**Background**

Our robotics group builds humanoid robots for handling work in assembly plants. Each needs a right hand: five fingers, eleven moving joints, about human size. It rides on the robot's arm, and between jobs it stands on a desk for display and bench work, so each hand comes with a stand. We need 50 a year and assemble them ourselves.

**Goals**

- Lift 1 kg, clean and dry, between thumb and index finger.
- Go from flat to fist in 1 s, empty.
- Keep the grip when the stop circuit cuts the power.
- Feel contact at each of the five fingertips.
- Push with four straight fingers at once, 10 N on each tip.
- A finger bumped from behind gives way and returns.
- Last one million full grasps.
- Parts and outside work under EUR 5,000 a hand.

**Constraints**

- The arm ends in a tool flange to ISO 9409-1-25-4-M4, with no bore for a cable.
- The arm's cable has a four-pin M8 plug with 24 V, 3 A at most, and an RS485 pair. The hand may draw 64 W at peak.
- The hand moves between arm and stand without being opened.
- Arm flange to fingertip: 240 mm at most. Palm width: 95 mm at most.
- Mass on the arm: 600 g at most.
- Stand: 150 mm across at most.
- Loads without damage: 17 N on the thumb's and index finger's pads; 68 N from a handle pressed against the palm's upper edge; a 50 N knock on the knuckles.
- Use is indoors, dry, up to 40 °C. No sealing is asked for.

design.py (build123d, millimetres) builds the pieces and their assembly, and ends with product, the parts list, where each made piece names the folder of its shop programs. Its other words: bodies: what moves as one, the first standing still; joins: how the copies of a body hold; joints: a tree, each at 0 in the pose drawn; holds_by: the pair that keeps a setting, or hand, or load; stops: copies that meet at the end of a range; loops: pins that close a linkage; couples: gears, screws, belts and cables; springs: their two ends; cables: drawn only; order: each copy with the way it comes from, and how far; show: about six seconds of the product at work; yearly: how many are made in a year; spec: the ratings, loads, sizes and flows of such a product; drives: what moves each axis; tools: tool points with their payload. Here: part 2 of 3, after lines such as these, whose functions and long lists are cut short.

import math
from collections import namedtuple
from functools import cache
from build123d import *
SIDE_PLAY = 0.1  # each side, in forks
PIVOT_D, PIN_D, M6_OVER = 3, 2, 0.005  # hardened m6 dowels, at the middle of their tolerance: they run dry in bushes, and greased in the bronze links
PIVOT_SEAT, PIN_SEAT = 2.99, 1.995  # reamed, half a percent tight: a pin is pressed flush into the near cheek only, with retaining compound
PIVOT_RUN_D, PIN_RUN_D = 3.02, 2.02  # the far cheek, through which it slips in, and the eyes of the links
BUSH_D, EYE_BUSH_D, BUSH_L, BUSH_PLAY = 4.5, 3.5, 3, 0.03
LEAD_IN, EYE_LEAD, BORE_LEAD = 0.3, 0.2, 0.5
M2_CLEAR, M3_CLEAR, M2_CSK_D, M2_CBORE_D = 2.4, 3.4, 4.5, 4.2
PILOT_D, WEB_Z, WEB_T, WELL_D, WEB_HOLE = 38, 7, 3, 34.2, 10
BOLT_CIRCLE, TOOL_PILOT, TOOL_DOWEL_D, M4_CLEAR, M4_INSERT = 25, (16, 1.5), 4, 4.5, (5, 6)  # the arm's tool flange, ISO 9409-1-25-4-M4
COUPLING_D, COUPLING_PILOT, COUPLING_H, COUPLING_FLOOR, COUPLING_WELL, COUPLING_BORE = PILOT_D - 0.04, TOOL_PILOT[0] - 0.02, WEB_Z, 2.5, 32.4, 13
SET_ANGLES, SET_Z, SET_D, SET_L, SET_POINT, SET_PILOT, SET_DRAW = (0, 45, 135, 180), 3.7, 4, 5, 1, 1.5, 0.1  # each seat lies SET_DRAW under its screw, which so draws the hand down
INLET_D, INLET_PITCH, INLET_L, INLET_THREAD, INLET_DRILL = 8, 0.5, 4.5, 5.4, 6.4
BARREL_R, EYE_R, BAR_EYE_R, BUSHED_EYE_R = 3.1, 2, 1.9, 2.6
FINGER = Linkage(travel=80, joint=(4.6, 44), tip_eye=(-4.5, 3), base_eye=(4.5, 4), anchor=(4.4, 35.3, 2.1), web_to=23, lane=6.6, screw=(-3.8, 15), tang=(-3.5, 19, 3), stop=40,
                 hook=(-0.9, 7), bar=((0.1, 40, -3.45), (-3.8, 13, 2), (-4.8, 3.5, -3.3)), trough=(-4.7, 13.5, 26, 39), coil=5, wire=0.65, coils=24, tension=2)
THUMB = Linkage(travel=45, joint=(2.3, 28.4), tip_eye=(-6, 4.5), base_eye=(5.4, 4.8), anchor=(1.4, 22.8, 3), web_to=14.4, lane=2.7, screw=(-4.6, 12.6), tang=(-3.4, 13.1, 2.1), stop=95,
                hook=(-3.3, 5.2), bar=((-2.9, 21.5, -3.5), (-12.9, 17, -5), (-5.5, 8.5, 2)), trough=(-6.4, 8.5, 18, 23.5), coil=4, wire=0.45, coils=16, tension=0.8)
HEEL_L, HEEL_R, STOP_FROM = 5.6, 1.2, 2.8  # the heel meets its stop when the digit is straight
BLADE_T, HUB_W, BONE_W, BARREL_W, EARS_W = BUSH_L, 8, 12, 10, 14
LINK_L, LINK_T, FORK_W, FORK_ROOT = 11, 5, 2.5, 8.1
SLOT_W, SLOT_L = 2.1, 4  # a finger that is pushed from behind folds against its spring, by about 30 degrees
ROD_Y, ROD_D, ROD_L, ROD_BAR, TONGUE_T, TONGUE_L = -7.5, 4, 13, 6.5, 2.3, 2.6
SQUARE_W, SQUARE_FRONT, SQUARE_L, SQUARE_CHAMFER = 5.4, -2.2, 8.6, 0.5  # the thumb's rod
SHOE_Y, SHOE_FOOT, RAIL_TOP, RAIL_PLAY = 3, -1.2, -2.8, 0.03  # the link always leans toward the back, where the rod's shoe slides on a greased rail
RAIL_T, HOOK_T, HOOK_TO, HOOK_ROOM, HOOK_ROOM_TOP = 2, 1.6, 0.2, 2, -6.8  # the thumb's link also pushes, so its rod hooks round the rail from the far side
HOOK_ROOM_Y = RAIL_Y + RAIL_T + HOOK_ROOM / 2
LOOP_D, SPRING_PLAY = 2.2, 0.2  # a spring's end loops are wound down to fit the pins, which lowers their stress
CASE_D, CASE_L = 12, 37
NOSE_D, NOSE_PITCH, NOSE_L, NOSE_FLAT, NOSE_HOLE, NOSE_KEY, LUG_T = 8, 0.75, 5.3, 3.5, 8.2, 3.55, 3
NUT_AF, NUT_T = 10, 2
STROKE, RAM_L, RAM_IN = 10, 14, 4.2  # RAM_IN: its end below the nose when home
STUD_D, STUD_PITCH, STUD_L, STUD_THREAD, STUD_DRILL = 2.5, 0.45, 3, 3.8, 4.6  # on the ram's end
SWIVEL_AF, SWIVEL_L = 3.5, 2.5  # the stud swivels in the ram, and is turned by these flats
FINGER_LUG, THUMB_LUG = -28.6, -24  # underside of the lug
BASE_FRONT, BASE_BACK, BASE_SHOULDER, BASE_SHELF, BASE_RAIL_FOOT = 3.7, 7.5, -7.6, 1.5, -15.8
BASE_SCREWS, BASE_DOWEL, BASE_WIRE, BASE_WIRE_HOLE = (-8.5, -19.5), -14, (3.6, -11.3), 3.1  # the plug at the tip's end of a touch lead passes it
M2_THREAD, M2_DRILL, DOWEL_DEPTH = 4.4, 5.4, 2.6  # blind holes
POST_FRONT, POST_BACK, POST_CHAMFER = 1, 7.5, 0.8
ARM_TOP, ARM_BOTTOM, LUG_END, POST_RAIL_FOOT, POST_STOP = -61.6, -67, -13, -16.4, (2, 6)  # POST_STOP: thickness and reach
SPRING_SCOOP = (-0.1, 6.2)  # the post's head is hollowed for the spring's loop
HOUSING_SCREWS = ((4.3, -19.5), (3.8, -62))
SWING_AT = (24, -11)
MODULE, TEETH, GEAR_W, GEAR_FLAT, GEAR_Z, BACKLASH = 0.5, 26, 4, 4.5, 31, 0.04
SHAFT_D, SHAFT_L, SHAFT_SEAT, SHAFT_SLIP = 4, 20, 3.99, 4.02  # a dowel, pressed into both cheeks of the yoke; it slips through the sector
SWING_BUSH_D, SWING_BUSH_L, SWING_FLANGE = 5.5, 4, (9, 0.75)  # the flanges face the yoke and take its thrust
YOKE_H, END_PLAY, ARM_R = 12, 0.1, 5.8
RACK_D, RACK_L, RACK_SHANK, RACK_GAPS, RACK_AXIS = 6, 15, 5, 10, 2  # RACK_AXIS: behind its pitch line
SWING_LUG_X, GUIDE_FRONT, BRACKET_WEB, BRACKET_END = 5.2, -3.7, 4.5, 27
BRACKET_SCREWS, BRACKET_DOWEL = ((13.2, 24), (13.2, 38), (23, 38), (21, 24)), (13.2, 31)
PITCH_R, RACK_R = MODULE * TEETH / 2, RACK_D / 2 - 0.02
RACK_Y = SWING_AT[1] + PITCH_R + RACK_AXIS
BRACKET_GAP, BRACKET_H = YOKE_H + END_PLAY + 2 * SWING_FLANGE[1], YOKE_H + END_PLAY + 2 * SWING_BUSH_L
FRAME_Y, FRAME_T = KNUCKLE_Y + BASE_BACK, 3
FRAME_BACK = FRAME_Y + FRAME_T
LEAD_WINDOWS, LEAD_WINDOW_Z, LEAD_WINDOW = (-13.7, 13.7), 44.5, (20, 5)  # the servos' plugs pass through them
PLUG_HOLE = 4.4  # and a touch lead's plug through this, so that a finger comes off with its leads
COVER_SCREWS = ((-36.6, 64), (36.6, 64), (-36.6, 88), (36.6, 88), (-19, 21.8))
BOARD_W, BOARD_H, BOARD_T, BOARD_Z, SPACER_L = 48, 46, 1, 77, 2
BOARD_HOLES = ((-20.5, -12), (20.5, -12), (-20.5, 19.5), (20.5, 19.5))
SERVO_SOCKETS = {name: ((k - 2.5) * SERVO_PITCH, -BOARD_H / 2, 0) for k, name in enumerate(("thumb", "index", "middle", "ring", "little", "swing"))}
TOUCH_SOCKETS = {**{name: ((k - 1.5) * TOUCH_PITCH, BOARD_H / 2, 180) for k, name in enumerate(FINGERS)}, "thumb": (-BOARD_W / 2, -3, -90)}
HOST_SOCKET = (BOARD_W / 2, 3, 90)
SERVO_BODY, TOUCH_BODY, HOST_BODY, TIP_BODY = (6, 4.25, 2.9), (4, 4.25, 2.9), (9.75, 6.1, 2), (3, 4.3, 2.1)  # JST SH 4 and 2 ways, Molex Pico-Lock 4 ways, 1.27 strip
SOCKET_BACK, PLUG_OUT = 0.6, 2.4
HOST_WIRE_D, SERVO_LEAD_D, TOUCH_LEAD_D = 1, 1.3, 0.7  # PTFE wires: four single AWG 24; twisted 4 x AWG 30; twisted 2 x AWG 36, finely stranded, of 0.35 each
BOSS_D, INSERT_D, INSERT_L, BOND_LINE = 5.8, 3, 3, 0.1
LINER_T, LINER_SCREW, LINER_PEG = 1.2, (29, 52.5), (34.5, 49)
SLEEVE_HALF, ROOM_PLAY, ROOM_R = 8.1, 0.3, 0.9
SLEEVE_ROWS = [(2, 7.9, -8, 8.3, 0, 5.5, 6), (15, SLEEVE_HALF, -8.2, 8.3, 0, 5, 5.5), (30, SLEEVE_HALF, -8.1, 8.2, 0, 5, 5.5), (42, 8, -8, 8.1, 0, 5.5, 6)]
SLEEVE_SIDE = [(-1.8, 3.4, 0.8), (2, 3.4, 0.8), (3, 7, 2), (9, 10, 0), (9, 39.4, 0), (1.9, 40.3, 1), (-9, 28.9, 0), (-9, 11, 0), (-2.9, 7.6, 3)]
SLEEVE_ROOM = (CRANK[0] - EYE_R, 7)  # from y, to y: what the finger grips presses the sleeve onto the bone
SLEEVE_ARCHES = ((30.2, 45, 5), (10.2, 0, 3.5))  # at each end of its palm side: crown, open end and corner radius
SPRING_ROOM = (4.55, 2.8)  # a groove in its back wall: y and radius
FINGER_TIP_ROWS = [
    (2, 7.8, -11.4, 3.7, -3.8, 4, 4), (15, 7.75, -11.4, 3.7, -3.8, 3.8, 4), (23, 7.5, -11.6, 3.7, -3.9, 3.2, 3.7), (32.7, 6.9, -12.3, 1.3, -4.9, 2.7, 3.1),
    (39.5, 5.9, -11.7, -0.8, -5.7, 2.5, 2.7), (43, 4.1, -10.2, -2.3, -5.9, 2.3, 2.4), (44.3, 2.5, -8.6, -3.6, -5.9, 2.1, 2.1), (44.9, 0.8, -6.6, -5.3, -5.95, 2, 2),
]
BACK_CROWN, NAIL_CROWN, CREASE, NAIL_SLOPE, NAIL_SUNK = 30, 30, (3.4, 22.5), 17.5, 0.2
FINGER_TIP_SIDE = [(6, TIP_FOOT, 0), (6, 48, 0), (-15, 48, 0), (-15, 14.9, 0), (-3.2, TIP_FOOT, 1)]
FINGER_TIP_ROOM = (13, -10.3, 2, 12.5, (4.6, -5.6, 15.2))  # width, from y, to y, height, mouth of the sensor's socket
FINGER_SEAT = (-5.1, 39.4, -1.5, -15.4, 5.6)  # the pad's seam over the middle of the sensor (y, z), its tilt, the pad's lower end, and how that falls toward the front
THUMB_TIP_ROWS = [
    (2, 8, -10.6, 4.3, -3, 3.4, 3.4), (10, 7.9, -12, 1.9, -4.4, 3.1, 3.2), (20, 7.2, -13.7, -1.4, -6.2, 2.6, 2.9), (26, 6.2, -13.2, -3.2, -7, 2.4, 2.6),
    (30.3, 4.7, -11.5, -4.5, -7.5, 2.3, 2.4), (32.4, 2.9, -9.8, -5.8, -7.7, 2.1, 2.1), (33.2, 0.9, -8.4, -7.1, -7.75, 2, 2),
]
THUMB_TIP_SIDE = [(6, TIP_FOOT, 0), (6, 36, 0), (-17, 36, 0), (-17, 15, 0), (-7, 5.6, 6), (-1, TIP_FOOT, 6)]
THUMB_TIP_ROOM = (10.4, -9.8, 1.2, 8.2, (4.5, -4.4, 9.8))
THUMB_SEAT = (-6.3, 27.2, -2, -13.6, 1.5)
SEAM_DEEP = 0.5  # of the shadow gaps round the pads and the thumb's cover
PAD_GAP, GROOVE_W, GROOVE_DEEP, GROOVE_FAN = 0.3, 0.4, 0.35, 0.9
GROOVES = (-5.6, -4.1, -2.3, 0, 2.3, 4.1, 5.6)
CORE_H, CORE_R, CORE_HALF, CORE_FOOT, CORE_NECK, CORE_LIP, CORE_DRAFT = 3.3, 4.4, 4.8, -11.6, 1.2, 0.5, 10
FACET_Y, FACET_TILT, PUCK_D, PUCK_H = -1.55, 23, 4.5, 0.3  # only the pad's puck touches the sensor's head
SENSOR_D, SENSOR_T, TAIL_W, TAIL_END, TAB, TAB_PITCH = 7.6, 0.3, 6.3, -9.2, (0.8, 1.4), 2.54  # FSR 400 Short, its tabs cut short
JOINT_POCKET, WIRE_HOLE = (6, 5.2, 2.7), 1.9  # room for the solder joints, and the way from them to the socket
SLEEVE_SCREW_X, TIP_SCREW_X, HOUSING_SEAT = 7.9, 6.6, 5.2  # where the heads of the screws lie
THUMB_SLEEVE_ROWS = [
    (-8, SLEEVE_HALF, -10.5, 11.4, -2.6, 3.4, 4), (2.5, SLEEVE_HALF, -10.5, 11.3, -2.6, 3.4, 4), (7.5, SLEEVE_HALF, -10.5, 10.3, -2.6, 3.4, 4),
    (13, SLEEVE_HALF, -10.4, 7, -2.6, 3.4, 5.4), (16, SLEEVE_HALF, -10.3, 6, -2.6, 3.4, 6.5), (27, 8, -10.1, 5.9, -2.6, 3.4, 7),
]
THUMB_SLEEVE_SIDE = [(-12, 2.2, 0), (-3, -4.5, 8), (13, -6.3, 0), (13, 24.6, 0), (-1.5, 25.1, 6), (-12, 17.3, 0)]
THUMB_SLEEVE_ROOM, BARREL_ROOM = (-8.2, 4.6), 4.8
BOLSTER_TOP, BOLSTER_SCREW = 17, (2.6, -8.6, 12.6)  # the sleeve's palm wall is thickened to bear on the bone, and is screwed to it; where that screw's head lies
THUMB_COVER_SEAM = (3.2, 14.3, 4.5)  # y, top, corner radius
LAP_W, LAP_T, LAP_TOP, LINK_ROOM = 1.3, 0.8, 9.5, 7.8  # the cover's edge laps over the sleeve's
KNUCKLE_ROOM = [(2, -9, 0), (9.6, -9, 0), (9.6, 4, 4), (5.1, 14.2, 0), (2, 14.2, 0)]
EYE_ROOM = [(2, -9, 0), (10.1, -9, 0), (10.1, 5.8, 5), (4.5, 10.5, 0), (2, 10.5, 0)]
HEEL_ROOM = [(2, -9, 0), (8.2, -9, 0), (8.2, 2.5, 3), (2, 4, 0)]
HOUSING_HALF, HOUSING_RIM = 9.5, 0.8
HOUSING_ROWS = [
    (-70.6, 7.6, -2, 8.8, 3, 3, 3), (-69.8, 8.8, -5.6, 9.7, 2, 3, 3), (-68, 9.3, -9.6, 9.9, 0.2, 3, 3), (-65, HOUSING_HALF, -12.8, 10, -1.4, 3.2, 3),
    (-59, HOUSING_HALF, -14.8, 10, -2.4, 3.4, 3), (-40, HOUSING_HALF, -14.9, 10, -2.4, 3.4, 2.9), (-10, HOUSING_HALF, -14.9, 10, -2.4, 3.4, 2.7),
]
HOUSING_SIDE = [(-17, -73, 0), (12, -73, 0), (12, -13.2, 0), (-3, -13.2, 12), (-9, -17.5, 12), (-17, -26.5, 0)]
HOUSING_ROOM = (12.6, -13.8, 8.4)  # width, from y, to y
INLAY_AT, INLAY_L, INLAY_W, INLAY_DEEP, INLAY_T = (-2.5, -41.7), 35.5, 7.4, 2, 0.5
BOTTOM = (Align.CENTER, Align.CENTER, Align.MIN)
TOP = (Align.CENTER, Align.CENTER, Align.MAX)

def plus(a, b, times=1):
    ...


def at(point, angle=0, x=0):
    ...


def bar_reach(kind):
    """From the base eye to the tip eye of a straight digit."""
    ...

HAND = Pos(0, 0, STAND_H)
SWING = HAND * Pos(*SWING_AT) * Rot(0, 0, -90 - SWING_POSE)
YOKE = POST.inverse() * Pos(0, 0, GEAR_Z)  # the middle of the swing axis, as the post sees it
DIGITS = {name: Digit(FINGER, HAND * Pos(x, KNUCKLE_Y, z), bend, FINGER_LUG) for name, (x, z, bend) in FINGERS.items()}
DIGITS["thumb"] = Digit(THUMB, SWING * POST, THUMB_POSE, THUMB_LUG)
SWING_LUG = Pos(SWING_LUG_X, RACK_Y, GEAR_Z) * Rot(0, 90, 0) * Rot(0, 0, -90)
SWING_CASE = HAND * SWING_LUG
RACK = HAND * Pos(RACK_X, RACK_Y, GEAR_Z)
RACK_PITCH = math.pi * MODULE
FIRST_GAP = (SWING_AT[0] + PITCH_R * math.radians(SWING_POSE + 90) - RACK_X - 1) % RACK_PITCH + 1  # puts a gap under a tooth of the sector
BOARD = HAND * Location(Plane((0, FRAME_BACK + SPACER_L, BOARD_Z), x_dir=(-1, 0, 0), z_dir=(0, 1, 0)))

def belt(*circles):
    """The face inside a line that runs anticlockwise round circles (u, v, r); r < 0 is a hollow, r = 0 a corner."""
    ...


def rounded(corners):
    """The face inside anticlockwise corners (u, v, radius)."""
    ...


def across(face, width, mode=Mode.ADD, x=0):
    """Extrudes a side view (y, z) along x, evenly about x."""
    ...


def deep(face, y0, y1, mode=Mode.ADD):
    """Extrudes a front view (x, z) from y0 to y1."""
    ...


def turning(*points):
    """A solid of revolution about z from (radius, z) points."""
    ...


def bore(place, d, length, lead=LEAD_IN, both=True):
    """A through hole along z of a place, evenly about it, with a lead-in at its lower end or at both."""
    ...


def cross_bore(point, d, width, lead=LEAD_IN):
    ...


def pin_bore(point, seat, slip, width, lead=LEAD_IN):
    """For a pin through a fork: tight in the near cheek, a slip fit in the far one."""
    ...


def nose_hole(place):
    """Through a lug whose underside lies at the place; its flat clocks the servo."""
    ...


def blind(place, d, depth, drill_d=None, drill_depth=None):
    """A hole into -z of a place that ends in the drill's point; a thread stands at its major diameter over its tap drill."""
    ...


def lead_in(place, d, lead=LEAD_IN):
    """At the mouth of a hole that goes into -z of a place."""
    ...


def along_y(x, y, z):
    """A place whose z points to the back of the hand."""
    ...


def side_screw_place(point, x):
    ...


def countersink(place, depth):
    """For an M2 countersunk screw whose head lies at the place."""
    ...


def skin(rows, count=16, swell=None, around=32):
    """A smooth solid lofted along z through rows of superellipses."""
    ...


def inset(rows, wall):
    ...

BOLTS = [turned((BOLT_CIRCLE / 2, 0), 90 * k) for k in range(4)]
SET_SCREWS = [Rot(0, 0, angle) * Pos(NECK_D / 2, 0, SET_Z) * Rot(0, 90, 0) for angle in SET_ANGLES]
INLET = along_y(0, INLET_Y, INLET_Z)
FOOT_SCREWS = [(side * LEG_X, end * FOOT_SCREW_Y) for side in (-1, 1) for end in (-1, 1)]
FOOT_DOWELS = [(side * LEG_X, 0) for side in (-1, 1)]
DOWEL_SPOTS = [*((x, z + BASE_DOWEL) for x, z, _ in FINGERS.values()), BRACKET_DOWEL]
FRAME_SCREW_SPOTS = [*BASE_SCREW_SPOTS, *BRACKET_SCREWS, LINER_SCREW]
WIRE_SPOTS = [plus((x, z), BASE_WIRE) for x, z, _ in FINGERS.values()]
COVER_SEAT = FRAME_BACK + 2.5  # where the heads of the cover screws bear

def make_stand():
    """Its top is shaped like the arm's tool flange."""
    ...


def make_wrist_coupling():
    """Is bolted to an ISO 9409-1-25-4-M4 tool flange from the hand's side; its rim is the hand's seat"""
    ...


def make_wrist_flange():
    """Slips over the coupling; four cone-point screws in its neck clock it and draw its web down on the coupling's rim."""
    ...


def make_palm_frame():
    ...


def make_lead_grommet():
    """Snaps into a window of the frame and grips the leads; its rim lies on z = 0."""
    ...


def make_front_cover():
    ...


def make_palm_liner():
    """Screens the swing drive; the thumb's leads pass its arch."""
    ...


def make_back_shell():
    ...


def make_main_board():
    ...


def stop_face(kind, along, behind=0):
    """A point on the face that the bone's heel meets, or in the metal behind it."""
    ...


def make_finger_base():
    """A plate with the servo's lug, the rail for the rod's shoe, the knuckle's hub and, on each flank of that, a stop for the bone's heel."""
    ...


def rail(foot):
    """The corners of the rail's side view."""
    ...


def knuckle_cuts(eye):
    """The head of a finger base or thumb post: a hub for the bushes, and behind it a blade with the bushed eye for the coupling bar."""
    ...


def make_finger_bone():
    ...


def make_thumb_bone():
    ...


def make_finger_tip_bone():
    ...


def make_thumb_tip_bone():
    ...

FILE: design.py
def coupling_bar(kind):
    """Two rails on one bridge, which keeps their gap, with a trough for the spring. They pass behind the knuckle's hub and in front of the middle joint's barrel."""
    (back, *front), (floor, bridge_from, bridge_to, trough_to), reach = kind.bar, kind.trough, bar_reach(kind)
    gap, trough, start = BLADE_T + 2 * SIDE_PLAY, kind.coil + 2 * SPRING_PLAY, kind.hook[1] - EYE_R
    with BuildPart() as bar:
        across(belt((0, 0, BAR_EYE_R), back, (*reach, BAR_EYE_R), *front), HUB_W)
        for width, z0, z1, y in ((gap, -10, bridge_from, -15), (gap, bridge_to, 60, -15), (trough, start, bridge_from, -15), (trough, start, trough_to, floor)):
            with BuildSketch(Plane.XZ.offset(-y)):
                with Locations((0, (z0 + z1) / 2)):
                    RectangleRounded(width, z1 - z0, gap / 2 - 0.01)
            extrude(amount=-20, mode=Mode.SUBTRACT)
        for point in ((0, 0), kind.hook, reach):
            pin_bore(point, PIN_SEAT, PIN_RUN_D, HUB_W, EYE_LEAD)
    return bar.part


def make_finger_bar():
    return coupling_bar(FINGER)


def make_thumb_bar():
    return coupling_bar(THUMB)


def forked_link(slotted):
    """Hangs on the crank's pin, and straddles the rod's tongue with its fork."""
    with BuildPart() as link:
        across(belt((0, 0, EYE_R), (0, -LINK_L, EYE_R)), LINK_T)
        with Locations((0, 0, -FORK_ROOT)):
            Box(FORK_W, 4 * EYE_R, LINK_L, align=TOP, mode=Mode.SUBTRACT)
        for z in (0, -LINK_L):
            cross_bore((0, z), PIN_RUN_D, LINK_T, EYE_LEAD)
        if slotted:
            across(belt((0, (PIN_RUN_D - SLOT_W) / 2, SLOT_W / 2), (0, -SLOT_L, SLOT_W / 2)), LINK_T, Mode.SUBTRACT)
    return link.part


def make_pull_link():
    """It only pulls: the spring opens the finger, and holds the crank's pin in the end of the slot."""
    return forked_link(slotted=True)


def make_thumb_link():
    """It pushes too, since a fingertip pinch loads the thumb end on."""
    return forked_link(slotted=False)


def stud_hole(place):
    blind(place, STUD_D, STUD_THREAD, STUD_D - STUD_PITCH, STUD_DRILL)


def rod_outline():
    """(radius, z) of a finger rod's turned blank, from its foot up."""
    r, head = ROD_D / 2, ROD_BAR / 2
    return [(r - LEAD_IN, -ROD_L), (r, LEAD_IN - ROD_L), (r, SHOE_FOOT), (head, SHOE_FOOT), (head, EYE_R - 0.8), (head - 0.8, EYE_R)]


def rod_ends(length):
    """The tongue for the link's fork, and the thread for the servo's stud."""
    with Locations(*[(side * (TONGUE_T + ROD_D) / 2, 0, -TONGUE_L) for side in (-1, 1)]):
        Box(ROD_D, 2 * ROD_D, length, align=BOTTOM, mode=Mode.SUBTRACT)
    bore(Rot(0, 90, 0), PIN_SEAT, TONGUE_T, EYE_LEAD, both=False)
    stud_hole(Pos(0, 0, -length) * Rot(180, 0, 0))


def make_finger_rod():
    """Its head is flatted to the shank's width but for the shoe, which stands out toward the back."""
    with BuildPart() as rod:
        add(turning((0, -ROD_L), *rod_outline(), (0, EYE_R)))
        with Locations((0, -ROD_D / 2, 0)):
            Box(ROD_D, ROD_D / 2 + SHOE_Y, 3 * ROD_L, align=(Align.CENTER, Align.MIN, Align.CENTER), mode=Mode.INTERSECT)
        rod_ends(ROD_L)
    return rod.part


def make_thumb_rod():
    """A square slider. Its back slides on the post's rail, and its hook behind the rail."""
    half, c, lip, wall = SQUARE_W / 2, SQUARE_CHAMFER, SHOE_Y + RAIL_T + 2 * RAIL_PLAY, -BLADE_T / 2 - SIDE_PLAY
    with BuildPart() as rod:
        with BuildSketch(Plane.XY.offset(-SQUARE_L)):
            Polygon((c - half, SQUARE_FRONT), (half - c, SQUARE_FRONT), (half, SQUARE_FRONT + c), (half, SHOE_Y), (wall, SHOE_Y), (wall, lip), (HOOK_TO, lip),
                    (HOOK_TO, lip + HOOK_T), (-half, lip + HOOK_T), (-half, SQUARE_FRONT + c), align=None)
        extrude(amount=SQUARE_L - TONGUE_L)
        across(rounded([(SQUARE_FRONT, -TONGUE_L, 0), (SHOE_Y, -TONGUE_L, 0), (SHOE_Y, EYE_R, 1.5), (SQUARE_FRONT, EYE_R, 1.5)]), TONGUE_T)
        rod_ends(SQUARE_L)
    return rod.part


def return_spring(name):
    kind, length = DIGITS[name].kind, DIGITS[name].spring_length
    r, wire, loop = kind.coil / 2, kind.wire, (LOOP_D + kind.wire) / 2
    start, end = 2 * loop, length - 2 * loop
    with BuildPart() as spring:
        add(turning((wire, start), (r - wire, start), (r, start + wire), (r, end - wire), (r - wire, end), (wire, end), (wire, end - wire), (r - wire, end - wire),
                    (r - wire, start + wire), (wire, start + wire)))
        with Locations((0, 0, loop + wire / 2), (0, 0, length - loop - wire / 2)):
            Torus(loop, wire / 2, rotation=(90, 0, 0))
    return spring.part


def make_index_spring():
    return return_spring("index")


def make_middle_spring():
    return return_spring("middle")


def make_ring_spring():
    return return_spring("ring")


def make_thumb_spring():
    return return_spring("thumb")


# ================================================================ Shells and pads of a digit

def bone_room(y0, y1, kind, play=ROOM_PLAY):
    """The bore of a sleeve: the bone bears on the side of its screw."""
    half = BONE_W / 2
    section = rounded([(-half, y0, 0), (half + play, y0, play), (half + play, y1, ROOM_R / 2), (-half, y1, ROOM_R / 2)])
    extrude(Pos(0, 0, -10) * section, amount=60, dir=(0, 0, 1), mode=Mode.SUBTRACT)
    countersink(side_screw_place(kind.screw, SLEEVE_SCREW_X), 3)


def make_finger_sleeve():
    with BuildPart() as sleeve:
        add(skin(SLEEVE_ROWS, 6))
        across(rounded(SLEEVE_SIDE), 20, Mode.INTERSECT)
        bone_room(*SLEEVE_ROOM, FINGER)
        with Locations((0, SPRING_ROOM[0], 0)):
            Cylinder(SPRING_ROOM[1], 50, align=BOTTOM, mode=Mode.SUBTRACT)
        with Locations(at(FINGER.anchor[:2])):  # for the spring's pin, and from the other side for the anvil or the punch
            Cylinder(PIN_D / 2 + ROOM_PLAY, 20, rotation=(0, 90, 0), mode=Mode.SUBTRACT)
        for crown_z, end, r in SLEEVE_ARCHES:
            half = math.copysign(BONE_W / 2 - 0.1, end - crown_z)
            deep(rounded([(-half, crown_z, r), (half, crown_z, r), (half, end, 0), (-half, end, 0)]), -10, 0, Mode.SUBTRACT)
    return sleeve.part


def seat_place(seat):
    return at(seat[:2], seat[2])


def pad_zone(seat, gap=0):
    """Side view, from the seat, of what the pad takes of the tip."""
    low = seat[3] - gap
    return belt((-14, low - seat[4], 0), (-2, low + 2, 2), (0, 20, 0), (-14, 20, 0))


FACET = at((FACET_Y, 0), -FACET_TILT) * Rot(90, 0, 0)  # the middle of the sensor's bed; its z points into the pad
RIDGE = (-CORE_H, -(CORE_H + FACET_Y) / math.tan(math.radians(FACET_TILT)))


def core_plan(inward):
    r = 2 - inward
    return belt((0, 0, CORE_R - inward), (2 - CORE_HALF, CORE_FOOT + 2, r), (CORE_HALF - 2, CORE_FOOT + 2, r))


@cache
def pad_core():
    with BuildPart() as core:
        extrude(Plane.XZ * core_plan(CORE_LIP), amount=CORE_NECK, dir=(0, -1, 0))
        extrude(Plane.XZ.offset(CORE_NECK) * core_plan(0), amount=CORE_H - CORE_NECK, dir=(0, -1, 0), taper=CORE_DRAFT)
        with Locations(FACET):
            Box(20, 20, 10, align=BOTTOM, mode=Mode.SUBTRACT)
    return core.part


def sensor_film(grow=0, rise=0):
    """The head lies on the core's slope, the tail on its top; rise thickens the head."""
    corner = plus(RIDGE, (-SENSOR_T, SENSOR_T * math.tan(math.radians(FACET_TILT / 2))))
    top = (FACET * Pos(0, 0, SENSOR_T)).position
    tail = Face(Wire.make_polygon([(FACET_Y, 0), (top.Y, top.Z), corner, (corner[0], TAIL_END - grow), (RIDGE[0], TAIL_END - grow), RIDGE]))
    with BuildPart() as film:
        across(tail, TAIL_W + 2 * grow)
        with Locations(FACET):
            Cylinder(SENSOR_D / 2 + grow, SENSOR_T + rise, align=BOTTOM)
    return film.part


def socket_mouth(room):
    """The sensor's socket opens down into the hollow of the tip, beside the tang."""
    x, y, z = room[4]
    return Location(Plane((x - TIP_BODY[2] / 2, y, z), x_dir=(0, 1, 0), z_dir=(1, 0, 0)))


def under_skin(rows, depth):
    return skin([(z - depth, *rest) for z, *rest in inset(rows, depth)], 22)


def pad_seam(rows, seat):
    """The shadow gap along the sides and over the end of a pad."""
    with BuildPart() as seam:
        extrude(seat_place(seat) * Pos(0, PAD_GAP, 0) * (Plane.YZ * pad_zone(seat, PAD_GAP / 2)), amount=10, both=True)
        add(under_skin(rows, SEAM_DEEP), mode=Mode.SUBTRACT)
    return seam.part


def tip_cuts(kind, rows, side, room, seat):
    width, y0, y1, height, _ = room
    place, (w, depth, h) = seat_place(seat), TIP_BODY
    across(rounded(side), 20, Mode.INTERSECT)
    extrude(rounded([(-width / 2, y0, 0.3 * width), (width / 2, y0, 0.3 * width), (width / 2, y1, 1.8), (-width / 2, y1, 1.8)]), amount=height, dir=(0, 0, 1), mode=Mode.SUBTRACT)
    extrude(place * (Plane.YZ * pad_zone(seat, PAD_GAP)), amount=10, both=True, mode=Mode.SUBTRACT)
    add(pad_seam(rows, seat), mode=Mode.SUBTRACT)
    add(place * pad_core())
    y, z, r = kind.tang
    slot = belt((y - ROOM_PLAY, z, r + ROOM_PLAY), (*kind.tip_eye, BUSHED_EYE_R + ROOM_PLAY), (y, -2, r))  # it bears on the tang's back and on the side of its screw
    across(slot, BLADE_T + ROOM_PLAY, Mode.SUBTRACT, ROOM_PLAY / 2)
    countersink(side_screw_place((y, z), TIP_SCREW_X), TIP_SCREW_X + BLADE_T / 2 + ROOM_PLAY)
    with Locations(place * Pos(0, -CORE_H, CORE_FOOT + CORE_LIP + 0.8)):
        Box(*JOINT_POCKET, align=(Align.CENTER, Align.MIN, Align.MIN), mode=Mode.SUBTRACT)
    with Locations(socket_mouth(room) * Pos(0, depth, h / 2)):
        Box(w + 2 * BOND_LINE, 30, h + 2 * BOND_LINE, align=(Align.CENTER, Align.MAX, Align.CENTER), mode=Mode.SUBTRACT)
    start, end = wire_way(seat, room)
    add(Solid.make_cylinder(WIRE_HOLE / 2, (end - start).length + 1, Plane(start, z_dir=end - start)), mode=Mode.SUBTRACT)


def wire_way(seat, room):
    """The sensor's two short wires go from its tabs to the back of its socket."""
    return (seat_place(seat) * Pos((JOINT_POCKET[0] - WIRE_HOLE) / 2 - 0.1, JOINT_POCKET[1] - CORE_H - 0.3, TAIL_END)).position, (socket_mouth(room) * Pos(0, TIP_BODY[1], TIP_BODY[2] / 2)).position


def crown(radius, point, slope):
    return at(point, slope) * Pos(0, -radius, -50) * Rot(0, 0, -90) * Solid.make_cylinder(radius, 100)


def make_finger_tip():
    with BuildPart() as nail:
        with Locations((0, 0, CREASE[1])):
            Box(20, 30, 30, align=BOTTOM)
        add(crown(NAIL_CROWN, plus(CREASE, (-NAIL_SUNK, 0)), NAIL_SLOPE), mode=Mode.SUBTRACT)
    with BuildPart() as tip:
        add(skin(FINGER_TIP_ROWS, 26))
        add(crown(BACK_CROWN, CREASE, 0), mode=Mode.INTERSECT)
        add(nail.part, mode=Mode.SUBTRACT)
        tip_cuts(FINGER, FINGER_TIP_ROWS, FINGER_TIP_SIDE, FINGER_TIP_ROOM, FINGER_SEAT)
    return tip.part


def make_thumb_tip():
    with BuildPart() as tip:
        add(skin(THUMB_TIP_ROWS, 22))
        tip_cuts(THUMB, THUMB_TIP_ROWS, THUMB_TIP_SIDE, THUMB_TIP_ROOM, THUMB_SEAT)
    return tip.part


def finger_end():
    """The whole tip as the seat sees it, with the pad's grooves, which close in toward the end."""
    rows, to_seat = FINGER_TIP_ROWS, seat_place(FINGER_SEAT).inverse()
    with BuildPart() as grooves:
        for x in GROOVES:
            with Locations(Pos(x, -1.2, -5) * Rot(0, -GROOVE_FAN * x, 0)):
                Box(GROOVE_W, 12, 30, align=(Align.CENTER, Align.MAX, Align.CENTER))
        add(to_seat * under_skin(rows, GROOVE_DEEP), mode=Mode.SUBTRACT)
    with BuildPart() as tip:
        add(to_seat * skin(rows, 26))
        add(grooves.part, mode=Mode.SUBTRACT)
    return tip.part


def thumb_end():
    return seat_place(THUMB_SEAT).inverse() * skin(THUMB_TIP_ROWS, 22)


def pad_hollow():
    """Room for the core and the sensor, with air over the sensor's head but for the puck."""
    with BuildPart() as hollow:
        add(sensor_film(0.1, PUCK_H))
        with Locations(FACET * Pos(0, 0, SENSOR_T)):
            Cylinder(PUCK_D / 2, PUCK_H, align=BOTTOM, mode=Mode.SUBTRACT)
        add(pad_core())
    return hollow.part


def pad(end, seat):
    with BuildPart() as part:
        add(end)
        across(pad_zone(seat), 20, Mode.INTERSECT)
        add(pad_hollow(), mode=Mode.SUBTRACT)
    return part.part


def make_finger_pad():
    return pad(finger_end(), FINGER_SEAT)


def make_thumb_pad():
    return pad(thumb_end(), THUMB_SEAT)


# ================================================================ Thumb

BOLSTER_SEAT = Pos(*BOLSTER_SCREW) * Rot(90, 0, 0)


def from_yoke(y, z):
    point = (YOKE * Pos(0, y, z)).position
    return point.Y, point.Z

def make_thumb_post():
    """Carries the knuckle, the rail and the bend servo, and reaches under the servo's tail to the yoke on the swing shaft."""
    top, r, nut, half, (thick, reach) = THUMB_LUG + LUG_T, 2.5, 2.2, YOKE_H / 2, POST_STOP
    with BuildPart() as post:
        across(belt((POST_BACK - 3, ARM_BOTTOM + 3, 3), (POST_BACK + 5, BASE_SHELF, -5), (*THUMB.base_eye, BUSHED_EYE_R), (*SPRING_SCOOP, -3), (0, 0, BARREL_R), *rail(POST_RAIL_FOOT),
                    (POST_FRONT - nut, POST_RAIL_FOOT - nut, -nut), (POST_FRONT - nut, top + nut, -nut), (LUG_END, top, 0), (LUG_END, THUMB_LUG, 0), (POST_FRONT - r, THUMB_LUG - r, -r),
                    (POST_FRONT - r, ARM_TOP + r, -r), (ROD_Y - CASE_D / 2 + 1.2, ARM_TOP + r, -r), (*from_yoke(7, half - 2), 2), (*from_yoke(0, half), 0),
                    (*from_yoke(0, -half), 0), (*from_yoke(5, -half - 3), -3)), HUB_W)
        across(rounded([(LUG_END, THUMB_LUG, 0), (POST_FRONT - r, THUMB_LUG, 0), (POST_FRONT - r, top, 0), (LUG_END, top, 0)]), BONE_W)
        across(rounded([(*stop_face(THUMB, along, behind), 0.6) for along, behind in ((STOP_FROM, 0), (STOP_FROM, thick), (reach, thick), (reach, 0))]), BONE_W)
        flanks = belt((-8, POST_RAIL_FOOT - nut, 0), (POST_FRONT, POST_RAIL_FOOT - nut, 0), (POST_FRONT - 4, -8, 4), (0, 0, -BARREL_R), (-BARREL_R, 3, 0), (-8, 3, 0))
        for side in (-1, 1):
            across(flanks, BONE_W, Mode.SUBTRACT, side * (BLADE_T + BONE_W) / 2)
        across(belt(*[(HOOK_ROOM_Y, z, HOOK_ROOM / 2) for z in (POST_RAIL_FOOT - 1, HOOK_ROOM_TOP)]), BONE_W, Mode.SUBTRACT, HOOK_TO + SIDE_PLAY - BONE_W / 2)
        knuckle_cuts(THUMB.base_eye)
        with Locations(*[Pos(side * HUB_W / 2, POST_BACK, 0) * Rot(0, 0, 45) for side in (-1, 1)]):
            Box(POST_CHAMFER * math.sqrt(2), POST_CHAMFER * math.sqrt(2), 150, mode=Mode.SUBTRACT)
        with BuildSketch(Plane.XY.offset(THUMB_LUG)):  # the servo's nose goes in from the side, with its flat to the back
            with Locations((NOSE_HOLE / 2, ROD_Y - NOSE_HOLE / 2)):
                Rectangle(20, NOSE_HOLE / 2 + NOSE_KEY, align=(Align.MAX, Align.MIN))
        extrude(amount=LUG_T, mode=Mode.SUBTRACT)
        with Locations(YOKE):
            Cylinder(HUB_W / 2, YOKE_H)
            with Locations((0, GEAR_FLAT, 0)):
                Box(20, 20, GEAR_W + SIDE_PLAY, align=(Align.CENTER, Align.MAX, Align.CENTER), mode=Mode.SUBTRACT)
        bore(YOKE, SHAFT_SEAT, YOKE_H)
        with Locations(*[at(point) for point in HOUSING_SCREWS]):
            Cylinder(M2_CLEAR / 2, HUB_W, rotation=(0, 90, 0), mode=Mode.SUBTRACT)
    return post.part


@cache
def thumb_shroud():
    with BuildPart() as shroud:
        add(skin(THUMB_SLEEVE_ROWS, 18))
        across(rounded(THUMB_SLEEVE_SIDE), 20, Mode.INTERSECT)
        bone_room(*THUMB_SLEEVE_ROOM, THUMB, 0)
        across(rounded(KNUCKLE_ROOM), HUB_W + 0.8, Mode.SUBTRACT)
        across(rounded(EYE_ROOM), BLADE_T + 0.8, Mode.SUBTRACT)
        across(rounded(HEEL_ROOM), BONE_W, Mode.SUBTRACT)
        with Locations(at(THUMB.joint)):
            Cylinder(BARREL_ROOM, BONE_W, rotation=(0, 90, 0), mode=Mode.SUBTRACT)
    return shroud.part


def thumb_cover_zone(grow=0):
    y, top, r = THUMB_COVER_SEAM
    return rounded([(y - grow, -10, 0), (15, -10, 0), (15, top + grow, 0), (y - grow, top + grow, r + grow)])


def thumb_cover_room():
    """What the cover takes of the shroud: the back over the knuckle, less the lap, and the whole far wall."""
    y = THUMB_COVER_SEAM[0]
    with BuildPart() as room:
        across(thumb_cover_zone(), 20)
        across(rounded([(y, -10, 0), (y + LAP_W, -10, 0), (y + LAP_W, LAP_TOP, 0), (y, LAP_TOP, 0)]), 2 * LAP_T, Mode.SUBTRACT, BONE_W / 2)
        with Locations((-BONE_W / 2, 0, 0)):
            Box(10, 60, 70, align=(Align.MAX, Align.CENTER, Align.CENTER))
    return room.part


def make_thumb_sleeve():
    """Open to the far side, so that it goes on after the pins and comes off whole."""
    half = BONE_W / 2
    with BuildPart() as seam:  # a shadow gap along the cover's edge, up the side and across the back
        across(thumb_cover_zone(0.4), 20)
        add(skin(inset(THUMB_SLEEVE_ROWS, SEAM_DEEP), 18), mode=Mode.SUBTRACT)
    with BuildPart() as sleeve:
        add(thumb_shroud())
        add(thumb_cover_room(), mode=Mode.SUBTRACT)
        add(seam.part, mode=Mode.SUBTRACT)
        deep(rounded([(-10, -10, 0), (LINK_T / 2 + 0.5, -10, 0), (LINK_T / 2 + 0.5, LINK_ROOM, 2), (-10, LINK_ROOM, 0)]), -13, -8, Mode.SUBTRACT)  # room for the link
        deep(rounded([(-half, LINK_ROOM + 0.6, 0), (half, LINK_ROOM + 0.6, 0), (half, BOLSTER_TOP, 0), (-half, BOLSTER_TOP, 0)]), THUMB_SLEEVE_ROOM[0], SLEEVE_ROOM[0])
        countersink(BOLSTER_SEAT, 3)
    return sleeve.part


def make_thumb_cover():
    with BuildPart() as cover:
        add(thumb_shroud())
        add(thumb_cover_room(), mode=Mode.INTERSECT)
    return cover.part


@cache
def thumb_housing():
    width, y0, y1 = HOUSING_ROOM
    floor = THUMB_LUG - CASE_L - 0.6
    with BuildPart() as housing:
        add(skin(HOUSING_ROWS, 30))
        across(rounded(HOUSING_SIDE), 24, Mode.INTERSECT)
        fillet(housing.faces().sort_by(SortBy.AREA)[-1].edges().filter_by(lambda edge: edge.bounding_box().min.Z > HOUSING_SIDE[-1][1]), HOUSING_RIM)
        section = rounded([(-width / 2, y0, width / 2 - 0.1), (width / 2, y0, width / 2 - 0.1), (width / 2, y1, 3), (-width / 2, y1, 3)])
        extrude(Pos(0, 0, floor) * section, amount=60, dir=(0, 0, 1), mode=Mode.SUBTRACT)
        with Locations((0, ROD_Y, THUMB_LUG - 0.5)):  # round the post's lug
            Box(width, 2 * (ROD_Y - LUG_END) + 0.6, 20, align=BOTTOM, mode=Mode.SUBTRACT)
        across(rounded([(-20, ARM_BOTTOM - 0.4, 0), (POST_BACK + 0.4, ARM_BOTTOM - 0.4, 3), (POST_BACK + 0.4, -52, 0), (-20, -52, 0)]), HUB_W + 0.4, Mode.SUBTRACT)
        across(rounded([(-20, ARM_BOTTOM + 1, 0), (POST_FRONT - 0.2, ARM_BOTTOM + 1, 3), (POST_FRONT - 0.2, -54, 0), (-20, -54, 0)]), width / 2, Mode.SUBTRACT, -width / 4)  # the leads' way out
        for point in HOUSING_SCREWS:  # bosses that clamp the post
            for side in (-1, 1):
                across(Face(Wire.make_circle(2.7)).moved(Pos(*point)), width / 2 - HUB_W / 2 + 0.2, x=side * (width / 4 + HUB_W / 4 + 0.1))
    return housing.part


def inlay_outline(grow):
    return belt(*[(INLAY_AT[0], INLAY_AT[1] + way * (INLAY_L - INLAY_W) / 2, INLAY_W / 2 + grow) for way in (1, -1)])


def make_thumb_housing_front():
    floor = HOUSING_HALF - INLAY_DEEP
    with BuildPart() as half:
        add(thumb_housing())
        split(bisect_by=Plane.YZ, keep=Keep.TOP)
        loft([Plane.YZ.offset(floor) * inlay_outline(0.1), Plane.YZ.offset(HOUSING_HALF + 0.5) * inlay_outline(1.2)], mode=Mode.SUBTRACT)
        for point in HOUSING_SCREWS:  # for heat-set inserts
            add(at(point, x=HUB_W / 2) * Rot(0, 90, 0) * Solid.make_cylinder(INSERT_D / 2, INSERT_L + 0.6), mode=Mode.SUBTRACT)
    return half.part


def make_thumb_housing_back():
    with BuildPart() as half:
        add(thumb_housing())
        split(bisect_by=Plane.YZ, keep=Keep.BOTTOM)
        for point in HOUSING_SCREWS:
            add(side_screw_place(point, 0) * Solid.make_cylinder(M2_CLEAR / 2, 10), mode=Mode.SUBTRACT)
            add(side_screw_place(point, HOUSING_SEAT) * Solid.make_cylinder(M2_CBORE_D / 2, 10), mode=Mode.SUBTRACT)
    return half.part


def make_thumb_inlay():
    with BuildPart() as inlay:
        with BuildSketch():
            SlotOverall(INLAY_L, INLAY_W, rotation=90)
        extrude(amount=INLAY_T)
    return inlay.part


# ================================================================ Thumb swing

SWING_BUSHES = [Pos(*SWING_AT, GEAR_Z) * Rot(angle, 0, 0) * Pos(0, 0, (YOKE_H + END_PLAY) / 2) for angle in (180, 0)]  # their thrust faces


def make_swing_bracket():
    """Two arms for the bushes, the rack's guide and the lug for the swing servo."""
    x, y = SWING_AT
    r, foot, lug_end = ARM_R, GEAR_Z - BRACKET_H / 2, RACK_Y - CASE_D / 2
    with BuildPart() as bracket:
        with BuildSketch(Plane.XY.offset(foot)):
            add(belt((x, y, r), (x + r - 3, 1, 3), (BRACKET_END, FRAME_Y, 0), (SWING_LUG_X, FRAME_Y, 0), (SWING_LUG_X, lug_end, 0), (SWING_LUG_X + LUG_T, lug_end, 0),
                     (SWING_LUG_X + LUG_T, BRACKET_WEB, 0), (x - r, BRACKET_WEB, 0)))
        extrude(amount=BRACKET_H)
        with Locations((x, GUIDE_FRONT, GEAR_Z)):
            Box(3 * r, 20, BRACKET_GAP, align=(Align.CENTER, Align.MAX, Align.CENTER), mode=Mode.SUBTRACT)
        bore(Pos(x, y, GEAR_Z), SWING_BUSH_D, BRACKET_H)
        with Locations((x, RACK_Y, GEAR_Z)):
            Cylinder(RACK_D / 2, 3 * r, rotation=(0, 90, 0), mode=Mode.SUBTRACT)
        lead_in(Pos(x + r, RACK_Y, GEAR_Z) * Rot(0, 90, 0), RACK_D)
        nose_hole(SWING_LUG)
        for u, z in BRACKET_SCREWS:
            blind(along_y(u, FRAME_Y, z), 2, M2_THREAD, 1.6, M2_DRILL)
        bore(along_y(BRACKET_DOWEL[0], (BRACKET_WEB + FRAME_Y) / 2, BRACKET_DOWEL[1]) * Rot(180, 0, 0), PIN_RUN_D, FRAME_Y - BRACKET_WEB, EYE_LEAD, both=False)
    return bracket.part


def tooth_flank(radius):
    """Half the angle that an involute tooth takes at a radius."""
    involute = lambda a: math.tan(a) - a
    pressure = math.radians(20)
    return (RACK_PITCH - BACKLASH) / (4 * PITCH_R) + involute(pressure) - involute(math.acos(min(1, PITCH_R * math.cos(pressure) / radius)))


def make_swing_sector():
    """Its flat lies on the floor of the post's yoke, which clocks it and carries the torque."""
    radii = (PITCH_R - 1.25 * MODULE, PITCH_R * math.cos(math.radians(20)), PITCH_R, PITCH_R + MODULE)
    flank = lambda side: [(r * math.cos(tooth_flank(r)), side * r * math.sin(tooth_flank(r))) for r in radii]
    with BuildPart() as sector:
        with BuildSketch():
            with BuildLine(mode=Mode.PRIVATE) as outline:
                for side in (-1, 1):
                    Line(*flank(side)[:2])
                    ThreePointArc(*flank(side)[1:])
                Line(flank(-1)[-1], flank(1)[-1])
                Polyline(flank(-1)[0], (radii[0] - 1, 0), flank(1)[0])
            Circle(radii[0])
            with PolarLocations(0, TEETH):
                add(Face(Wire(outline.edges())))
            with Locations((GEAR_FLAT, 0)):
                Rectangle(10, 20, align=(Align.MIN, Align.CENTER), mode=Mode.SUBTRACT)
        extrude(amount=GEAR_W)
        bore(Pos(0, 0, GEAR_W / 2), SHAFT_SLIP, GEAR_W)
    return sector.part


def make_swing_rack():
    """A round rack along x from its shoulder; the teeth point to -y."""
    r, shank, c = RACK_R, ROD_D / 2, LEAD_IN
    crest, root, slope = -RACK_AXIS - MODULE, -RACK_AXIS + 1.25 * MODULE, math.tan(math.radians(20))
    half = lambda y: (RACK_PITCH + BACKLASH) / 4 - (y + RACK_AXIS) * slope
    with BuildPart() as rack:
        add(Rot(0, 90, 0) * turning((0, -RACK_SHANK), (shank - c, -RACK_SHANK), (shank, c - RACK_SHANK), (shank, 0), (r, 0), (r, RACK_L - c), (r - c, RACK_L), (0, RACK_L)))
        with BuildSketch():
            with Locations((0, crest)):
                Rectangle(RACK_L, 2, align=(Align.MIN, Align.MAX))
            with Locations(*[(FIRST_GAP + k * RACK_PITCH, 0) for k in range(RACK_GAPS)]):
                Polygon((-half(crest), crest), (half(crest), crest), (half(root), root), (-half(root), root), align=None)
        extrude(amount=RACK_D, both=True, mode=Mode.SUBTRACT)
        stud_hole(Pos(-RACK_SHANK, 0, 0) * Rot(0, -90, 0))
    return rack.part


# ================================================================ Bought parts

def make_servo_case():
    """Origin at the shoulder under the nose. Coreless motor, planetary gear, screw, position and force sensor and controller are inside."""
    r, home = CASE_D / 2, NOSE_L - RAM_IN - RAM_L
    with BuildPart() as case:
        add(turning((0, -CASE_L), (r - 0.4, -CASE_L), (r, 0.4 - CASE_L), (r, 0), (NOSE_D / 2, 0), (NOSE_D / 2, NOSE_L - LEAD_IN), (NOSE_D / 2 - LEAD_IN, NOSE_L), (0, NOSE_L)))
        with Locations((0, 0, home)):
            Cylinder(ROD_D / 2 + 0.04, 30, align=BOTTOM, mode=Mode.SUBTRACT)
            Box(6.1, 6.1, STROKE + 2.2, align=BOTTOM, mode=Mode.SUBTRACT)
        with Locations((0, NOSE_FLAT, 0)):
            Box(NOSE_D, 1, NOSE_L, align=(Align.CENTER, Align.MIN, Align.MIN), mode=Mode.SUBTRACT)
        for z in (-19, -33):  # seams of gearbox and end cap
            add(turning((r - 0.2, z), (r + 0.2, z - 0.4), (r + 0.2, z + 0.4)), mode=Mode.SUBTRACT)
    return case.part


def make_servo_ram():
    with BuildPart() as ram:
        Cylinder(ROD_D / 2, RAM_L, align=TOP)
        with Locations(*[(side * (SWIVEL_AF + 1) / 2, 0, 0) for side in (-1, 1)]):
            Box(1, ROD_D, SWIVEL_L, align=TOP, mode=Mode.SUBTRACT)
        Cylinder(STUD_D / 2, STUD_L, align=BOTTOM)
        with Locations((0, 0, -RAM_L)):
            Box(6, 6, 2, align=BOTTOM)
    return ram.part


def thin_nut(d, pitch, flats, thick):
    r, c = d / 2, 0.2 * pitch
    with BuildPart() as nut:
        add(turning((r + c, 0), (0.58 * flats, 0), (0.58 * flats, 0.75 * thick), (0.49 * flats, thick), (r + c, thick), (r, thick - c), (r, c)))
        with BuildSketch():
            RegularPolygon(flats / 2, 6, major_radius=False)
        extrude(amount=thick, mode=Mode.INTERSECT)
    return nut.part


def tube(d, bore_d, length, align=BOTTOM):
    with BuildPart() as part:
        Cylinder(d / 2, length, align=align)
        Cylinder(bore_d / 2, length, align=align, mode=Mode.SUBTRACT)
    return part.part


def dowel(d, length):
    with BuildPart() as pin:
        Cylinder((d + M6_OVER) / 2, length, align=BOTTOM)
        chamfer(pin.edges().filter_by(GeomType.CIRCLE), d / 10)
    return pin.part


def screw(d, length, head, key, top):
    """head: its outline as (radius, z) points, from the shank up."""
    with BuildPart() as part:
        add(turning((0, -length), (0.38 * d, -length), (d / 2, 0.12 * d - length), *head, (0, top)))
        with BuildSketch(Plane.XY.offset(top)):
            RegularPolygon(key / 2, 6, major_radius=False)
        extrude(amount=-0.5 * d, mode=Mode.SUBTRACT)
    return part.part


def cap_screw(d, length):
    r, key = {2: (1.9, 1.5), 3: (2.75, 2.5), 4: (3.5, 3)}[d]
    return screw(d, length, [(d / 2, 0), (r, 0), (r, 0.9 * d), (r - 0.08 * d, d)], key, d)


def flat_screw(length):
    return screw(2, length, [(1, 1 - M2_CSK_D / 2), (M2_CSK_D / 2, 0)], 1.3, 0)


def make_set_screw():
    """ISO 4027, cone point; its top lies on z = 0."""
    r, tip = SET_D / 2, SET_POINT / 2
    with BuildPart() as part:
        add(turning((0, -SET_L), (tip, -SET_L), (r, r - tip - SET_L), (r, -0.4), (r - 0.4, 0), (0, 0)))
        with BuildSketch():
            RegularPolygon(1, 6, major_radius=False)
        extrude(amount=-2, mode=Mode.SUBTRACT)
    return part.part


def make_swing_bush():
    """Its thrust face lies on z = 0; its chamfered end leads it into its seat."""
    (flange, thick), r, inner = SWING_FLANGE, SWING_BUSH_D / 2, (SHAFT_D + BUSH_PLAY) / 2
    with BuildPart() as bush:
        add(turning((inner + LEAD_IN, 0), (flange / 2, 0), (flange / 2, thick), (r, thick), (r, SWING_BUSH_L - BORE_LEAD), (r - EYE_LEAD, SWING_BUSH_L), (inner, SWING_BUSH_L), (inner, LEAD_IN)))
    return bush.part


def make_touch_sensor():
    with BuildPart() as sensor:
        add(sensor_film())
        with Locations(*[(side * TAB_PITCH / 2, -CORE_H, TAIL_END + 1) for side in (-1, 1)]):  # the tabs are bent down into the pocket
            Box(TAB[0], TAB[1], SENSOR_T, align=(Align.CENTER, Align.MIN, Align.CENTER))
    return sensor.part


def make_wrist_socket():
    """M8 A-coded inlet, IEC 61076-2-104, with four wires potted in its back. Its hexagon lies on z = 0; its pins' uneven spacing keys it, and the arm's cable comes from +z."""
    r, pins = INLET_D / 2, [(side * u, v) for u, v in ((1.7, -0.5), (1.08, 1.45)) for side in (-1, 1)]
    with BuildPart() as socket:
        with BuildSketch():
            RegularPolygon(5, 6, major_radius=False)
        extrude(amount=3)
        add(turning((0, -INLET_L), (r - LEAD_IN, -INLET_L), (r, LEAD_IN - INLET_L), (r, 10.6), (r - 0.4, 11), (2.8, 11), (2.8, 3), (0, 3)))
        with Locations(*[(*pin, 3) for pin in pins]):
            Cylinder(0.5, 6.5, align=BOTTOM)
    return socket.part


def plug_nose(body, length, mode):
    """The keyed end of a plug, or the room for it, which grips it by its sides."""
    w, depth, h = body
    w += 0.04 * (mode == Mode.ADD)
    with Locations((0, 0.7 * depth, h / 2)):
        Box(w - 1.4, length, h - 1, align=(Align.CENTER, Align.MAX, Align.CENTER), mode=mode)
    with Locations((0, 0.7 * depth, 0.5)):
        Box(w - 0.6, length, 0.4, align=(Align.CENTER, Align.MAX, Align.MIN), mode=mode)


def board_socket(body):
    """Stands on z = 0 with its mouth at y = 0, open toward -y."""
    with BuildPart() as socket:
        Box(*body, align=(Align.CENTER, Align.MIN, Align.MIN))
        plug_nose(body, body[1], Mode.SUBTRACT)
    return socket.part


def lead_plug(body):
    w, depth, h = body
    with BuildPart() as plug:
        plug_nose(body, 0.7 * depth, Mode.ADD)
        with Locations((0, 0, 0.2)):
            Box(w - 0.6, PLUG_OUT, h - 0.3, align=(Align.CENTER, Align.MAX, Align.MIN))
    return plug.part


def socket_place(spot):
    u, v, angle = spot
    return BOARD * Pos(u, v, BOARD_T) * Rot(0, 0, angle) * Pos(0, SOCKET_BACK, 0)


def crosswise(place, length, x=0):
    """For a pin or bush that lies along x of a place, evenly about x."""
    return place * Pos(x - length / 2, 0, 0) * Rot(0, 90, 0)


def flat_on_side(place, x):
    """For a piece cut from sheet, whose y is z of the place."""
    return place * Location(Plane.YZ.offset(x))


def pad_place(name):
    return DIGITS[name].tip * seat_place(THUMB_SEAT if name == "thumb" else FINGER_SEAT)


def tip_socket_place(name):
    return DIGITS[name].tip * socket_mouth(THUMB_TIP_ROOM if name == "thumb" else FINGER_TIP_ROOM)


if __name__ == "__main__":
    digits, thumb = list(DIGITS.values()), DIGITS["thumb"]
    fingers = digits[:4]
    seats = [pad_place(name) for name in DIGITS]
    yoke = SWING * Pos(0, 0, GEAR_Z)
    cases = [*(d.case for d in digits), SWING_CASE]
    rams = [*(d.rod * Pos(0, 0, -ROD_L) for d in fingers), thumb.rod * Pos(0, 0, -SQUARE_L), RACK * Pos(-RACK_SHANK, 0, 0) * Rot(0, 90, 0)]

    def copies(piece, places):
        return [place * piece for place in places]

    assembly = Compound(children=[
        Location() * make_stand(),  # Stand-1
        *copies(tube(M4_INSERT[0], 4, M4_INSERT[1], TOP), [HAND * Pos(*spot) for spot in BOLTS]),  # Stand insert
        HAND * make_wrist_coupling(),  # Wrist coupling-1
        *copies(cap_screw(4, 8), [HAND * Pos(*spot, COUPLING_FLOOR) for spot in BOLTS]),  # Coupling screw
        *copies(make_set_screw(), [HAND * place for place in SET_SCREWS]),  # Set screw
        *copies(cap_screw(3, 8), [HAND * Pos(*spot, WEB_Z) * Rot(180, 0, 0) for spot in FOOT_SCREWS]),  # Wrist screw
        HAND * make_wrist_flange(),  # Wrist flange-1
        HAND * INLET * make_wrist_socket(),  # Wrist socket-1
        HAND * make_palm_frame(),  # Palm frame-1
        HAND * make_front_cover(),  # Front cover-1
        HAND * make_back_shell(),  # Back shell-1
        HAND * make_palm_liner(),  # Palm liner-1
        *copies(cap_screw(2, 10), [HAND * along_y(x, COVER_SEAT, z) for x, z in COVER_SCREWS]),  # Cover screw
        *copies(dowel(PIN_D, 5), [HAND * along_y(x, FRAME_BACK - 5, z) for x, z in DOWEL_SPOTS] + [HAND * Pos(*spot, WEB_Z) for spot in FOOT_DOWELS]),  # Dowel
        *copies(cap_screw(2, 6), [HAND * along_y(x, FRAME_BACK, z) for x, z in FRAME_SCREW_SPOTS]),  # Frame screw
        *copies(tube(BASE_WIRE_HOLE + 0.1, TOUCH_LEAD_D, BASE_BACK - BASE_FRONT, TOP), [HAND * along_y(x, FRAME_Y, z) for x, z in WIRE_SPOTS]),  # Lead bush
        *copies(tube(PLUG_HOLE + 0.1, 2.5, FRAME_T), [HAND * along_y(x, FRAME_Y, z) for x, z in WIRE_SPOTS]),  # Frame bush
        *copies(make_lead_grommet(), [HAND * along_y(x, FRAME_BACK, LEAD_WINDOW_Z) for x in LEAD_WINDOWS]),  # Lead grommet
        BOARD * make_main_board(),  # Main board-1
        *copies(tube(4, 2.2, SPACER_L), [BOARD * Pos(*hole, -SPACER_L) for hole in BOARD_HOLES]),  # Board spacer
        *copies(cap_screw(2, 6), [BOARD * Pos(*hole, BOARD_T) for hole in BOARD_HOLES]),  # Board screw
        *copies(board_socket(SERVO_BODY), map(socket_place, SERVO_SOCKETS.values())),  # Servo socket
        *copies(lead_plug(SERVO_BODY), map(socket_place, SERVO_SOCKETS.values())),  # Servo plug
        *copies(board_socket(TOUCH_BODY), map(socket_place, TOUCH_SOCKETS.values())),  # Touch socket
        *copies(lead_plug(TOUCH_BODY), map(socket_place, TOUCH_SOCKETS.values())),  # Touch plug
        socket_place(HOST_SOCKET) * board_socket(HOST_BODY),  # Host socket-1
        socket_place(HOST_SOCKET) * lead_plug(HOST_BODY),  # Host plug-1
        *copies(make_servo_case(), cases),  # Servo case
        *copies(make_servo_ram(), rams),  # Servo ram
        *copies(thin_nut(NOSE_D, NOSE_PITCH, NUT_AF, NUT_T), [case * Pos(0, 0, LUG_T) for case in cases]),  # Nose nut
        *copies(make_finger_rod(), [d.rod for d in fingers]),  # Finger rod
        thumb.rod * make_thumb_rod(),  # Thumb rod-1
        *copies(dowel(PIN_D, 5), [crosswise(d.rod, 5) for d in digits]),  # Rod pin
        *copies(make_pull_link(), [d.link for d in fingers]),  # Pull link
        thumb.link * make_thumb_link(),  # Thumb link-1
        *copies(make_finger_base(), [d.base for d in fingers]),  # Finger base
        *copies(make_finger_bone(), [d.first for d in fingers]),  # Finger bone
        *copies(make_finger_tip_bone(), [d.tip for d in fingers]),  # Finger tip bone
        *copies(make_finger_bar(), [d.bar for d in fingers]),  # Finger bar
        *copies(make_finger_sleeve(), [d.first for d in fingers]),  # Finger sleeve
        *copies(make_finger_tip(), [d.tip for d in fingers]),  # Finger tip
        *copies(make_finger_pad(), seats[:4]),  # Finger pad
        *copies(make_touch_sensor(), seats),  # Touch sensor
        *copies(board_socket(TIP_BODY), map(tip_socket_place, DIGITS)),  # Tip socket
        *copies(lead_plug(TIP_BODY), map(tip_socket_place, DIGITS)),  # Tip plug
        *copies(tube(BUSH_D, PIVOT_D + BUSH_PLAY, BUSH_L), [crosswise(link, BUSH_L, side * (w - BUSH_L) / 2) for d in digits for link, w in ((d.base, HUB_W), (d.tip, BARREL_W)) for side in (-1, 1)]),  # Bush
        *copies(tube(EYE_BUSH_D, PIN_D + BUSH_PLAY, BUSH_L), [crosswise(eye, BUSH_L) for d in digits for eye in (d.base * at(d.kind.base_eye), d.tip * at(d.kind.tip_eye))]),  # Eye bush
        *copies(dowel(PIVOT_D, BONE_W), [crosswise(d.first, BONE_W) for d in digits]),  # Knuckle pin
        *copies(dowel(PIVOT_D, EARS_W), [crosswise(d.tip, EARS_W) for d in digits]),  # Middle pin
        *copies(dowel(PIN_D, BONE_W), [crosswise(place, BONE_W) for d in digits for place in (d.link, d.anchor)]),  # Cross pin
        *copies(dowel(PIN_D, HUB_W), [crosswise(place, HUB_W) for d in digits for place in d.bar_pins]),  # Bar pin
        *copies(flat_screw(5), [d.first * side_screw_place(d.kind.screw, SLEEVE_SCREW_X) for d in digits] + [thumb.first * BOLSTER_SEAT]),  # Sleeve screw
        *copies(flat_screw(8), [d.tip * side_screw_place(d.kind.tang[:2], TIP_SCREW_X) for d in digits]),  # Tip screw
        DIGITS["index"].spring * make_index_spring(),  # Index spring-1
        DIGITS["middle"].spring * make_middle_spring(),  # Middle spring-1
        *copies(make_ring_spring(), [DIGITS["ring"].spring, DIGITS["little"].spring]),  # Ring spring
        thumb.spring * make_thumb_spring(),  # Thumb spring-1
        thumb.base * make_thumb_post(),  # Thumb post-1
        thumb.base * make_thumb_housing_front(),  # Thumb housing front-1
        thumb.base * make_thumb_housing_back(),  # Thumb housing back-1
        flat_on_side(thumb.base * at(INLAY_AT), HOUSING_HALF - INLAY_DEEP) * make_thumb_inlay(),  # Thumb inlay-1
        *copies(tube(INSERT_D, 2, INSERT_L, TOP), [thumb.base * side_screw_place(point, -HUB_W / 2) for point in HOUSING_SCREWS] + [HAND * along_y(x, FRAME_Y, z) for x, z in (*COVER_SCREWS, LINER_SCREW)]),  # Insert

        *copies(cap_screw(2, 12), [thumb.base * side_screw_place(point, HOUSING_SEAT) for point in HOUSING_SCREWS]),  # Housing screw
        thumb.first * make_thumb_bone(),  # Thumb bone-1
        thumb.first * make_thumb_sleeve(),  # Thumb sleeve-1
        thumb.first * make_thumb_cover(),  # Thumb cover-1
        thumb.bar * make_thumb_bar(),  # Thumb bar-1
        thumb.tip * make_thumb_tip_bone(),  # Thumb tip bone-1
        thumb.tip * make_thumb_tip(),  # Thumb tip-1
        seats[4] * make_thumb_pad(),  # Thumb pad-1
        HAND * make_swing_bracket(),  # Swing bracket-1
        RACK * make_swing_rack(),  # Swing rack-1
        yoke * Pos(0, 0, -GEAR_W / 2) * Rot(0, 0, 90) * make_swing_sector(),  # Swing sector-1
        yoke * Pos(0, 0, -SHAFT_L / 2) * dowel(SHAFT_D, SHAFT_L),  # Swing shaft-1
        *copies(make_swing_bush(), [HAND * place for place in SWING_BUSHES]),  # Swing bush
    ])


# ================================================================ The product

X, Y, Z = (1, 0, 0), (0, 1, 0), (0, 0, 1)
NX, NY, NZ = (-1, 0, 0), (0, -1, 0), (0, 0, -1)
SERVO_GEARING = 1.5
SERVO_RATED, SERVO_PEAK, SERVO_SPEED = 70 * SERVO_GEARING, 100 * SERVO_GEARING, 18 / SERVO_GEARING
SERVO = f"micro linear servo 12 x 37, 12 V 0.8 A, stroke 10, swivel stud, {SERVO_RATED:g} N, {SERVO_SPEED:g} mm/s unloaded, self-locking to {SERVO_PEAK:g} N, with position and force sensor"
EFFICIENCY, WIRE_G = 0.9, 81500  # of links, shoe and teeth; the spring wire's shear modulus
PINCHERS, PINCH_KG, PINCH_PEAK = ("index", "thumb"), 1, 17
PINCH = {"swing": 87, "thumb": 9, "index": 49.7}
